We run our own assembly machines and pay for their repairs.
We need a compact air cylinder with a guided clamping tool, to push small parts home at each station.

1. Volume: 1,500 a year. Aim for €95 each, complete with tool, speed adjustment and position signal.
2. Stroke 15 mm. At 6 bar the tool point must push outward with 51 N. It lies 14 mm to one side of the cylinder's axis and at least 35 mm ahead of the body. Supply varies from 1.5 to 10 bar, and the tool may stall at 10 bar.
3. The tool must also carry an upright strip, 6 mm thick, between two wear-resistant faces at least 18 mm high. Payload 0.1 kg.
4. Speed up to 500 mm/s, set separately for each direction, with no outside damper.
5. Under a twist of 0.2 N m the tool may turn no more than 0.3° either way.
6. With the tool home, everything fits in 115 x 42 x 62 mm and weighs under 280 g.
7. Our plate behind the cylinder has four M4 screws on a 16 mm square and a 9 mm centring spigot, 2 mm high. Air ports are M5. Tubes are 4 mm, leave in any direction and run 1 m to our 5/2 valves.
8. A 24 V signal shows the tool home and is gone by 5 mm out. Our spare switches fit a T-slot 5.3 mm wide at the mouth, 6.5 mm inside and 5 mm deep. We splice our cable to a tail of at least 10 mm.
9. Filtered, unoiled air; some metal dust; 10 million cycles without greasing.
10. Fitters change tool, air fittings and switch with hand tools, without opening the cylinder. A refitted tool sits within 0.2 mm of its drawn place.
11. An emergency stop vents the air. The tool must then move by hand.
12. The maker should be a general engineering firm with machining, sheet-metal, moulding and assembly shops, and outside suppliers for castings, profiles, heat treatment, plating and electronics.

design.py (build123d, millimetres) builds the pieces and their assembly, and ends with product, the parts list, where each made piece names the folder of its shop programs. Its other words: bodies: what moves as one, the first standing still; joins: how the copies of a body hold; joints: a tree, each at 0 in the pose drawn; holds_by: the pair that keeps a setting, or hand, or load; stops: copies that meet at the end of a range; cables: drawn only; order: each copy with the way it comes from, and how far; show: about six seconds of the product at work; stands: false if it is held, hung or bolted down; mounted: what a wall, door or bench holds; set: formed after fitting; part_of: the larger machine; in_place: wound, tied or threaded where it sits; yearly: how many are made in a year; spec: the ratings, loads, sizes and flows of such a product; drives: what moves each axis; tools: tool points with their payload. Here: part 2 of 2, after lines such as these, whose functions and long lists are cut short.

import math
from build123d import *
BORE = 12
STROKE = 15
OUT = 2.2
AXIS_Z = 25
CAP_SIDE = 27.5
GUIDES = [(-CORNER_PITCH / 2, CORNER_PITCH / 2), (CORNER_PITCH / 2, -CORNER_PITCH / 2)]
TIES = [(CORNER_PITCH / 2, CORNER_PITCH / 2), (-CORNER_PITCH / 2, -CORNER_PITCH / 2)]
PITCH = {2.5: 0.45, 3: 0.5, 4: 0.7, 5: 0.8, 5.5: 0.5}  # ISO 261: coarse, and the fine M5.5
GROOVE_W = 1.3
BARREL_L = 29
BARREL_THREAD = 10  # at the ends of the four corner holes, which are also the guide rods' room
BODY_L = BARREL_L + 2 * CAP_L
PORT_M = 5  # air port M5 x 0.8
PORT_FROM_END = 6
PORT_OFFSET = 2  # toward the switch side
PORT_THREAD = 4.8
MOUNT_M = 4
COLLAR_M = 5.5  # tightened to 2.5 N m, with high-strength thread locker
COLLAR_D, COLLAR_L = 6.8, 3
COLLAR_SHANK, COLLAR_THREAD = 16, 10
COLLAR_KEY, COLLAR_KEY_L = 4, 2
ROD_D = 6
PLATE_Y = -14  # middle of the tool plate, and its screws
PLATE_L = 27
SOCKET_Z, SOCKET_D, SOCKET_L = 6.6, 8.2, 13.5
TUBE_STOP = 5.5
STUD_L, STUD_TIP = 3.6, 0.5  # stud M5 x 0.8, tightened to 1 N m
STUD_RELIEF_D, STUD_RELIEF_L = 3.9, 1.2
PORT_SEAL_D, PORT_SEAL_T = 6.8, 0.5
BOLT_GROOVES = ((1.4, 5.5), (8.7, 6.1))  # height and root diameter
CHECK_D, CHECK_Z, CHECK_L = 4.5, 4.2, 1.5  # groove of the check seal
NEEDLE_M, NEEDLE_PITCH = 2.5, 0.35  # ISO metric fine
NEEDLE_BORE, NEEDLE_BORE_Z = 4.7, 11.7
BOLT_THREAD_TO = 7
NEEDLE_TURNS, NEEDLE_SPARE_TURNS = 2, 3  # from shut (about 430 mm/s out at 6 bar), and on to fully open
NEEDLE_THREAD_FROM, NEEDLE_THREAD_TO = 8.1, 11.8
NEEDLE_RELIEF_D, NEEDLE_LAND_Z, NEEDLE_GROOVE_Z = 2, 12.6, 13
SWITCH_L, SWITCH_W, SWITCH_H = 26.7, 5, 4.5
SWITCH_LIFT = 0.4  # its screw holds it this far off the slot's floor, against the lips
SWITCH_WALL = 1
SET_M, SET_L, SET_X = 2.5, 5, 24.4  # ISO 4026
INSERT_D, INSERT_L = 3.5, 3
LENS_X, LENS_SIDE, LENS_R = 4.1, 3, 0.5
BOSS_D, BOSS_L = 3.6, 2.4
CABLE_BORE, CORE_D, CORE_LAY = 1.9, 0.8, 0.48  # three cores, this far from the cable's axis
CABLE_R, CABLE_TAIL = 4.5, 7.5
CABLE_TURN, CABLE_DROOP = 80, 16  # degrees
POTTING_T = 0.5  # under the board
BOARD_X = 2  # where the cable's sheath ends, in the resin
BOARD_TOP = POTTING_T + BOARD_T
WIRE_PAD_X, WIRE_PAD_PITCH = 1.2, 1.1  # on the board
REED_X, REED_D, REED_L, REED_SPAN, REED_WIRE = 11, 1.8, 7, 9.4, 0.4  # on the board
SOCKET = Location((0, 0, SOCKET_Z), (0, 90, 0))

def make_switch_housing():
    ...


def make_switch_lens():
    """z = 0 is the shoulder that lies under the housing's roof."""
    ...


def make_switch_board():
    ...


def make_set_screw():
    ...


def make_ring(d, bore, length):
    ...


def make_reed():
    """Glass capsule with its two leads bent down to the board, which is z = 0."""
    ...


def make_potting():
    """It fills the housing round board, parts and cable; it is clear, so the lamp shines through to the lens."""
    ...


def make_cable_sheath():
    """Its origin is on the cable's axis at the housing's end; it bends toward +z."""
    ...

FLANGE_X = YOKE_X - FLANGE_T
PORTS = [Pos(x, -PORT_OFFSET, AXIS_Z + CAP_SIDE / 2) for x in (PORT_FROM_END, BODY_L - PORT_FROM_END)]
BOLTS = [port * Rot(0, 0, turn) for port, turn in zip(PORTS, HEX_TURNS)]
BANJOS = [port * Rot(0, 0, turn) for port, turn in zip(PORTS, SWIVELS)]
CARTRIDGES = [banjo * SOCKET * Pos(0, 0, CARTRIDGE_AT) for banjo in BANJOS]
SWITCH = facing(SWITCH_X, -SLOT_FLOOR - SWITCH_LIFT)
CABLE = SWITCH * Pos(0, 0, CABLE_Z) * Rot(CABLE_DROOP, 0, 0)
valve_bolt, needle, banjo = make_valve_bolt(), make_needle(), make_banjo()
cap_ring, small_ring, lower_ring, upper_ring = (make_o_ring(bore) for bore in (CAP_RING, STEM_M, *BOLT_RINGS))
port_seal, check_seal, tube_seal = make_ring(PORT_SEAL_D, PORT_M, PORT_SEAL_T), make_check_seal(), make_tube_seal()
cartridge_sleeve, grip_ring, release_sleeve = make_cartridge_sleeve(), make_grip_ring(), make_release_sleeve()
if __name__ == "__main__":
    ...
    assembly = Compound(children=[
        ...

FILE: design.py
        *[place * Pos(0, 0, BOLT_GROOVES[1][0] + GROOVE_W / 2) * upper_ring for place in BOLTS],  # Upper swivel O-ring
        *[place * Pos(0, 0, CHECK_Z) * check_seal for place in BOLTS],  # Check seal
        *[place * needle for place in BOLTS],  # Needle
        *[place * Pos(0, 0, NEEDLE_GROOVE_Z + GROOVE_W / 2) * small_ring for place in BOLTS],  # Needle O-ring
        *[place * banjo for place in BANJOS],  # Banjo
        *[place * Pos(0, 0, -GROOVE_W / 2) * tube_seal for place in CARTRIDGES],  # Tube seal
        *[place * cartridge_sleeve for place in CARTRIDGES],  # Cartridge sleeve
        *[place * grip_ring for place in CARTRIDGES],  # Grip ring
        *[place * release_sleeve for place in CARTRIDGES],  # Release sleeve
        SWITCH * make_switch_housing(),  # Switch housing-1
        SWITCH * Pos(LENS_X, 0, SWITCH_H - SWITCH_WALL) * make_switch_lens(),  # Switch lens-1
        SWITCH * Pos(BOARD_X, 0, POTTING_T) * make_switch_board(),  # Switch board-1
        SWITCH * Pos(BOARD_X + REED_X, 0, BOARD_TOP) * make_reed(),  # Reed contact-1
        SWITCH * make_potting(),  # Potting-1
        SWITCH * Pos(SET_X, 0, 0) * make_ring(INSERT_D, SET_M, INSERT_L),  # Switch insert-1
        SWITCH * Pos(SET_X, 0, SET_L - SWITCH_LIFT) * make_set_screw(),  # Set screw-1
        CABLE * make_cable_sheath(),  # Cable sheath-1
    ])


def point(place, *at):
    return [round(v, 3) for v in (place * Pos(*at)).position]


def heading(place, *way):
    return [round(b - a, 3) for a, b in zip(point(place, 0, 0, 0), point(place, *way))]


def thread(male, m, start, end, pitch=None):
    return {"male": male, "d": m, "pitch": pitch or PITCH[m], "from": list(start), "to": list(end)}


def core(angle, pad, colour):
    """One core of the switch's cable, from its pad on the board to the cut end."""
    v, w = (CORE_LAY * f(math.radians(angle)) for f in (math.sin, math.cos))
    r = CABLE_R - w
    way = [(SWITCH, (BOARD_X + WIRE_PAD_X + CORE_D / 2, pad * WIRE_PAD_PITCH, BOARD_TOP + CORE_D / 2), (-1, 0, 0)), (CABLE, (BOARD_X - CORE_D, v, w), (-1, 0, 0))]
    for turn, on in ((0, 0), (CABLE_TURN / 2, 0), (CABLE_TURN, 0), (CABLE_TURN, CABLE_TAIL)):
        sin, cos = math.sin(math.radians(turn)), math.cos(math.radians(turn))
        way.append((CABLE, (-BOSS_L - r * sin - on * cos, v, CABLE_R - r * cos + on * sin), (-cos, 0, sin)))
    return {"d": CORE_D, "finish": f"{colour} plastic", "through": [["body", point(place, *at), heading(place, *to)] for place, at, to in way]}


def copies(name, *numbers):
    return [f"{name}-{n}" for n in numbers]


def put(names, way=None, travel=None):
    return {"put": names if isinstance(names, list) else [names], **({"from": way, "travel": travel} if way else {})}


REARWARD, FORWARD, ABOVE, BELOW, NEAR, FAR = [1, 0, 0], [-1, 0, 0], [0, 0, 1], [0, 0, -1], [0, -1, 0], [0, 1, 0]
NEEDLE_RANGE = [-360 * NEEDLE_TURNS, 360 * NEEDLE_SPARE_TURNS]
TOOL_POINT = [FLANGE_X - OUT - PLATE_L, PLATE_Y, AXIS_Z]
VALVES = ((1, "front"), (2, "rear"))
ANODISED = "#b2b1af anodised aluminium"
CARTRIDGE = "push-in cartridge for 4 mm tube, 10 bar"


def valve_steps(n):
    socket = heading(BANJOS[n - 1], 1, 0, 0)
    return [
        {"group": f"needle {n}", "steps": [put(f"Needle-{n}"), put(f"Needle O-ring-{n}", ABOVE, 6)]},
        {"group": f"banjo {n}", "steps": [put(f"Banjo-{n}"), put(f"Tube seal-{n}", socket, 10),
                                          put([f"Cartridge sleeve-{n}", f"Grip ring-{n}"], socket, 10),  # the rim is staked now, while a ring die reaches it
                                          put(f"Release sleeve-{n}", socket, 10)]},
        {"group": f"valve {n}", "steps": [put(f"Valve bolt-{n}"), put(f"Upper swivel O-ring-{n}", BELOW, 16), put(f"Check seal-{n}", BELOW, 12),
                                          put(f"Lower swivel O-ring-{n}", BELOW, 8), put(f"@needle {n}", ABOVE, 14),
                                          put(f"@banjo {n}", BELOW, 18), put(f"Port seal-{n}", BELOW, 8)]},
        put(f"@valve {n}", ABOVE, 10)]


product = {
    "name": "Guided compact air cylinder 12 x 15 with clamping tool",
    "yearly": 1500,
    "pieces": {
        "Barrel": {"folder": "barrel", "material": "aluminium 6063-T6", "finish": ANODISED,
                   "threads": [thread(False, COLLAR_M, (x, y, 0), (x, y, BARREL_THREAD)) for x, y in TIES]
                   + [thread(False, COLLAR_M, (x, y, BARREL_L), (x, y, BARREL_L - BARREL_THREAD)) for x, y in TIES + GUIDES]},
        "Front cap": {"folder": "front_cap", "material": "aluminium 6063-T6", "finish": ANODISED,
                      "threads": [thread(False, PORT_M, (-PORT_OFFSET, CAP_SIDE / 2, PORT_FROM_END), (-PORT_OFFSET, CAP_SIDE / 2 - PORT_THREAD, PORT_FROM_END))]},
        "Rear cap": {"folder": "rear_cap", "material": "aluminium 6063-T6", "finish": ANODISED,
                     "threads": [thread(False, PORT_M, (PORT_OFFSET, CAP_SIDE / 2, PORT_FROM_END), (PORT_OFFSET, CAP_SIDE / 2 - PORT_THREAD, PORT_FROM_END))]},
        "Collar screw": {"folder": "collar_screw", "material": "bolt steel 23MnB4", "finish": "zinc steel",
                         "threads": [thread(True, COLLAR_M, (0, 0, COLLAR_THREAD - COLLAR_SHANK), (0, 0, -COLLAR_SHANK)),
                                     thread(False, MOUNT_M, (0, 0, COLLAR_L - COLLAR_KEY_L), (0, 0, -COLLAR_SHANK))]},
        "Piston rod": {"folder": "piston_rod", "material": "stainless steel 303", "finish": "stainless steel"},
        "Guide rod": {"folder": "guide_rod", "material": "stainless steel 303", "finish": "stainless steel"},
        "Piston": {"folder": "piston", "material": "aluminium 6061-T6", "finish": "aluminium"},
        "Piston disc": {"folder": "piston_disc", "material": "aluminium 6061-T6", "finish": "aluminium"},
        "Piston seal and buffer": {"folder": "piston_seal", "material": "TPU", "finish": "#2f6fb5 plastic"},
        "Rod seal and wiper": {"folder": "rod_seal", "material": "TPU", "finish": "#30343a plastic"},
        "Yoke": {"folder": "yoke", "material": "aluminium 6061-T6", "finish": ANODISED},
        "Tool flange": {"folder": "tool_flange", "material": "steel C45", "finish": "#7c7d79 steel"},
        "Tool plate": {"folder": "tool_plate", "material": "tool steel O1", "finish": "#6e665f steel"},
        "Valve bolt": {"folder": "valve_bolt", "material": "brass CW617N", "finish": "nickel", "set": True,
                       "threads": [thread(True, PORT_M, (0, 0, PORT_SEAL_T - STUD_RELIEF_L), (0, 0, -STUD_L)),
                                   thread(False, NEEDLE_M, (0, 0, NEEDLE_BORE_Z), (0, 0, BOLT_THREAD_TO), NEEDLE_PITCH)]},
        "Needle": {"folder": "needle", "material": "brass C360", "finish": "nickel",
                   "threads": [thread(True, NEEDLE_M, (0, 0, NEEDLE_THREAD_TO), (0, 0, NEEDLE_THREAD_FROM), NEEDLE_PITCH)]},
        "Banjo": {"folder": "banjo", "material": "PA6-GF30", "finish": "#3c3d40 plastic", "set": True},
        "Switch housing": {"folder": "switch_housing", "material": "PA6", "finish": "black plastic"},
        "Switch lens": {"folder": "switch_lens", "material": "PC", "finish": "clear amber"},
        "Switch board": {"folder": "switch_board", "material": "FR4", "finish": "green"},
        "Rod bush": {"bought": "plain bush 6 x 7 x 4, bearing plastic", "material": "acetal (POM)", "finish": "#d8cf9a plastic", "grams": 0.06},
        "Piston guide ring": {"bought": "slit piston guide ring for a 12 mm bore, 1 thick x 3, acetal", "material": "acetal (POM)", "finish": "white plastic", "grams": 0.14},
        "Guide bush": {"bought": "wrapped composite bush 4 x 5.5 x 10", "material": "mild steel strip with sintered bronze and PTFE lining", "finish": "tin-plated steel", "grams": 0.85},
        "Magnet": {"bought": "ring magnet 9 x 6 x 1.5, magnetised along, neodymium N35H", "material": "sintered neodymium magnet", "finish": "nickel", "grams": 0.4},
        "Cap O-ring": {"bought": "ORING 10x1"},
        "Piston O-ring": {"bought": "ORING 3x1"},
        "Needle O-ring": {"bought": "ORING 3x1"},
        "Lower swivel O-ring": {"bought": "ORING 5.3x1"},
        "Upper swivel O-ring": {"bought": "ORING 6x1"},
        "Tube seal": {"bought": "lip seal for 4 mm push-in fittings, NBR", "material": "rubber NBR", "finish": "black rubber", "grams": 0.02},
        "Piston nut": {"bought": "ISO4032 M3"},
        "Rod screw": {"bought": "ISO4762 M3x8"},
        "Guide screw": {"bought": "ISO4762 M2.5x8"},
        "Flange screw": {"bought": "ISO4762 M3x8"},
        "Plate screw": {"bought": "ISO4762 M4x8", "finish": "blackened steel"},
        "Dowel": {"bought": "hardened dowel pin 3 m6 x 8, steel, ISO 8734", "material": "hardened steel", "finish": "steel", "grams": 0.44},
        "Port seal": {"bought": "sealing washer for M5, 5 x 6.8 x 0.5, glass-filled polyamide", "material": "PA6-GF30", "finish": "black plastic", "grams": 0.01},
        "Check seal": {"bought": "miniature lip seal 4.5 x 7 x 1.5, NBR", "material": "rubber NBR", "finish": "black rubber", "grams": 0.04},
        "Cartridge sleeve": {"bought": CARTRIDGE, "material": "brass", "finish": "nickel", "grams": 0.3},
        "Grip ring": {"bought": CARTRIDGE, "material": "stainless spring steel 301", "finish": "stainless steel", "grams": 0.02},
        "Release sleeve": {"bought": "snap-in release sleeve for 4 mm push-in cartridges", "material": "acetal (POM)", "finish": "#3c3d40 plastic", "grams": 0.06},
        "Reed contact": {"bought": "reed switch capsule 1.8 x 7, normally open, 10 to 15 AT, 30 V 0.5 A 10 W", "material": "glass", "finish": "clear green", "grams": 0.05},
        "Potting": {"bought": "clear polyurethane potting resin", "material": "polyurethane resin", "finish": "clear", "grams": 0.22},
        "Switch insert": {"bought": "knurled brass insert M2.5, 3.5 x 3", "material": "brass", "finish": "brass", "grams": 0.12,
                          "threads": [thread(False, SET_M, (0, 0, INSERT_L), (0, 0, 0))]},
        "Set screw": {"bought": "ISO4026 M2.5x5", "finish": "stainless steel"},
        "Cable sheath": {"bought": "sensor cable 3 x 0.14 mm2, 2.6 mm, grey sheath", "material": "PVC", "finish": "#b9bbbd plastic", "grams": 0.2},
    },
    "bodies": {
        "body": ["Barrel-1"],
        "carriage": ["Piston rod-1", "Piston-1", "Magnet-1", "Piston O-ring-1", "Piston guide ring-1", "Piston disc-1", *copies("Piston seal and buffer", 1, 2),
                     "Piston nut-1", "Yoke-1", "Rod screw-1", "Tool flange-1", "Tool plate-1", "Dowel-3",
                     *[name for piece in ("Guide rod", "Guide screw", "Dowel", "Flange screw", "Plate screw") for name in copies(piece, 1, 2)]],
        **{f"{end} banjo": [f"{piece}-{n}" for piece in ("Banjo", "Tube seal", "Cartridge sleeve", "Grip ring", "Release sleeve")] for n, end in VALVES},
        **{f"{end} needle": [f"Needle-{n}", f"Needle O-ring-{n}"] for n, end in VALVES},
    },
    "joins": [
        *[[bush, "Front cap-1", "press"] for bush in ("Rod bush-1", *copies("Guide bush", 1, 2))],
        *[[dowel, "Tool flange-1", "press"] for dowel in copies("Dowel", 1, 2, 3)],
        *[[f"Banjo-{n}", f"Cartridge sleeve-{n}", "stake"] for n, _ in VALVES],
        *[[f"Release sleeve-{n}", f"Cartridge sleeve-{n}", "snap"] for n, _ in VALVES],
        ["Switch housing-1", "Switch insert-1", "overmould"], ["Switch lens-1", "Switch housing-1", "glue"], ["Reed contact-1", "Switch board-1", "solder"],
        ["Cable sheath-1", "Switch board-1", "solder"],  # by its three cores
        # High-strength thread locker on the collar screws, so that a mounting screw can't turn them
        *[[screw, "Barrel-1", "glue"] for screw in copies("Collar screw", 1, 2, 3, 4, 5, 6)],
        # Medium thread locker on the nut and on every screw of the slide
        ["Piston nut-1", "Piston rod-1", "glue"], ["Rod screw-1", "Piston rod-1", "glue"],
        *[[f"{screw}-{n}", into, "glue"] for n in (1, 2)
          for screw, into in (("Guide screw", f"Guide rod-{n}"), ("Flange screw", "Yoke-1"), ("Plate screw", "Tool plate-1"))],
        # The resin seals the board in, and holds the last 4.4 mm of the cable's sheath against a pull
        *[["Potting-1", held, "glue"] for held in ("Switch housing-1", "Switch board-1", "Cable sheath-1")],
    ],
    "joints": [
        {"name": "slide", "type": "slide", "on": "body", "moves": "carriage", "at": [0, 0, AXIS_Z], "axis": FORWARD, "range": [-OUT, STROKE - OUT]},
        *[{"name": f"{end} swivel", "type": "hinge", "on": "body", "moves": f"{end} banjo", "at": point(PORTS[n - 1], 0, 0, SOCKET_Z), "axis": ABOVE,
           "holds_by": [f"Upper swivel O-ring-{n}", f"Banjo-{n}"]} for n, end in VALVES],
        *[{"name": f"{end} throttle", "type": "screw", "on": "body", "moves": f"{end} needle", "at": point(PORTS[n - 1], 0, 0, NEEDLE_BORE_Z), "axis": ABOVE,
           "pitch": NEEDLE_PITCH, "range": NEEDLE_RANGE, "holds_by": [f"Needle O-ring-{n}", f"Valve bolt-{n}"]} for n, end in VALVES],
    ],
    "stops": [
        {"joint": "slide", "at": -OUT, "between": ["Piston seal and buffer-2", "Rear cap-1"]},
        {"joint": "slide", "at": STROKE - OUT, "between": ["Piston seal and buffer-1", "Front cap-1"]},
        *[{"joint": f"{end} throttle", "at": at, "between": [f"Needle-{n}", f"Valve bolt-{n}"]} for n, end in VALVES for at in NEEDLE_RANGE],
    ],
    # Before the seals' friction of about 5 N, and the guides' of a fifth of a load on the tool point:
    # 68 N out and 51 N back at 6 bar, 113 N and 85 N at 10 bar; the outward figures stand for both ways
    "drives": [{"joint": "slide", "by": ["Barrel-1", "Piston-1"], "rated": 68, "peak": 113, "speed": 500, "brake": False}],
    "tools": [{"on": "Tool plate-1", "at": TOOL_POINT, "payload_kg": 0.1}],
    # Air, 1.5 to 10 bar, comes from the machine's 5/2 valve by 4 mm tube to each banjo; the machine's stop button vents it.
    # The only rail is 24 V DC (12 to 30 V, 0.5 A at most) from the machine's controller, by the switch's cable:
    # brown is plus, blue is 0 V, and black takes the reed contact's signal to the controller's input.
    "cables": [core(120, 1, "brown"), core(0, 0, "black"), core(240, -1, "blue")],
    "order": [
        # Bore, seals, O-rings, guide ring and rods get a film of pneumatic grease, which lasts the cylinder's life.
        # The piston's O-ring passes the stem's thread, and the rod seal the rod's flats, on a thin fitting sleeve.
        put("Barrel-1"),
        {"group": "piston", "steps": [put("Piston-1"), put("Magnet-1", FORWARD, 4), put("Piston seal and buffer-2", REARWARD, 5)]},
        {"group": "rod", "steps": [put("Piston rod-1"), put("Piston seal and buffer-1", REARWARD, 14), put("Piston disc-1", REARWARD, 12),
                                   put("Piston O-ring-1", REARWARD, 12), put("Piston guide ring-1", REARWARD, 12),
                                   put("@piston", REARWARD, 12), put("Piston nut-1", REARWARD, 8)]},
        put("@rod", REARWARD, 50),
        {"group": "front cap", "steps": [put("Front cap-1"), put("Rod bush-1", REARWARD, 12), put(copies("Guide bush", 1, 2), FORWARD, 14),
                                         put("Rod seal and wiper-1", FORWARD, 6), put("Cap O-ring-1", REARWARD, 5)]},
        put("@front cap", FORWARD, 24), put(copies("Collar screw", 1, 2), FORWARD, 24),
        {"group": "rear cap", "steps": [put("Rear cap-1"), put("Cap O-ring-2", FORWARD, 5)]},
        put("@rear cap", REARWARD, 10), put(copies("Collar screw", 3, 4, 5, 6), REARWARD, 24),
        # The guide rods go into their bushes first; the yoke's three screws are tightened last, with the slide at home.
        put(copies("Guide rod", 1, 2), FORWARD, 36), put("Yoke-1", FORWARD, 6), put("Rod screw-1", FORWARD, 14), put(copies("Guide screw", 1, 2), FORWARD, 14),
        *valve_steps(1), *valve_steps(2),
        # The cable is soldered to the open board, and both drop into the housing together.
        {"group": "board", "steps": [put("Switch board-1"), put("Reed contact-1", NEAR, 5), put("Cable sheath-1", FORWARD, 6)]},
        {"group": "switch", "steps": [put("Switch insert-1"), put("Switch housing-1", NEAR, 8),  # the housing is moulded round the insert
                                      put("Switch lens-1", FAR, 8), put("@board", FAR, 18), {"put": ["Potting-1"], "in_place": "poured"}]},
        put("@switch", REARWARD, 42), put("Set screw-1", NEAR, 8),
        {"group": "tool", "steps": [put("Tool flange-1"), put(copies("Dowel", 1, 2), REARWARD, 8), put("Dowel-3", FORWARD, 8),
                                    put("Tool plate-1", FORWARD, 8), put(copies("Plate screw", 1, 2), REARWARD, 16)]},
        put("@tool", FORWARD, 10), put(copies("Flange screw", 1, 2), FORWARD, 45),
    ],
    "show": [
        {"move": {"slide": -OUT}, "seconds": 0.4}, {"light": True, "seconds": 0.4}, {"light": False, "move": {"slide": STROKE - OUT}, "seconds": 0.7},
        {"move": {"front throttle": -360, "rear throttle": -360, "front swivel": 40, "rear swivel": -37}, "seconds": 1},
        {"move": {"slide": -OUT}, "seconds": 1.2}, {"move": {"slide": STROKE - OUT}, "seconds": 1.2},
        {"move": {"slide": 0, "front throttle": 0, "rear throttle": 0, "front swivel": 0, "rear swivel": 0}, "seconds": 1.1},
    ],
    "stands": False,
    "mounted": ["Rear cap-1"],
    "part_of": "assembly machine",
    "spec": {
        "grams": 240,
        "volts": 24,
        # The exhaust, past each needle; the supply runs the other way past the check seal's lip, also with the needle shut
        "flows": [{"of": "air", "bar": 10, "in": room, "out": point(BANJOS[n - 1] * SOCKET, 0, 0, TUBE_STOP + 1),
                   "open": {f"{end} throttle": NEEDLE_RANGE[1]}, "shut": {f"{end} throttle": NEEDLE_RANGE[0]}, "bore": 1}
                  for (n, end), room in zip(VALVES, ([BODY_L / 3, 0, AXIS_Z + (BORE + ROD_D) / 4], [BODY_L - PORT_FROM_END, 0, AXIS_Z]))],
        "work": [{"drive": "slide", "by": "fluid", "out": "slide", "travel": STROKE, "newtons": 51, "rated": 68}],
        "loads": [{"in": "Barrel-1", "bar": 10}, {"on": "Tool plate-1", "newtons": 113, "way": REARWARD, "at": TOOL_POINT}],
        "mates": [["Front cap-1", "M5"], ["Rear cap-1", "M5"], ["Collar screw-3", "M4"]],
    },
}
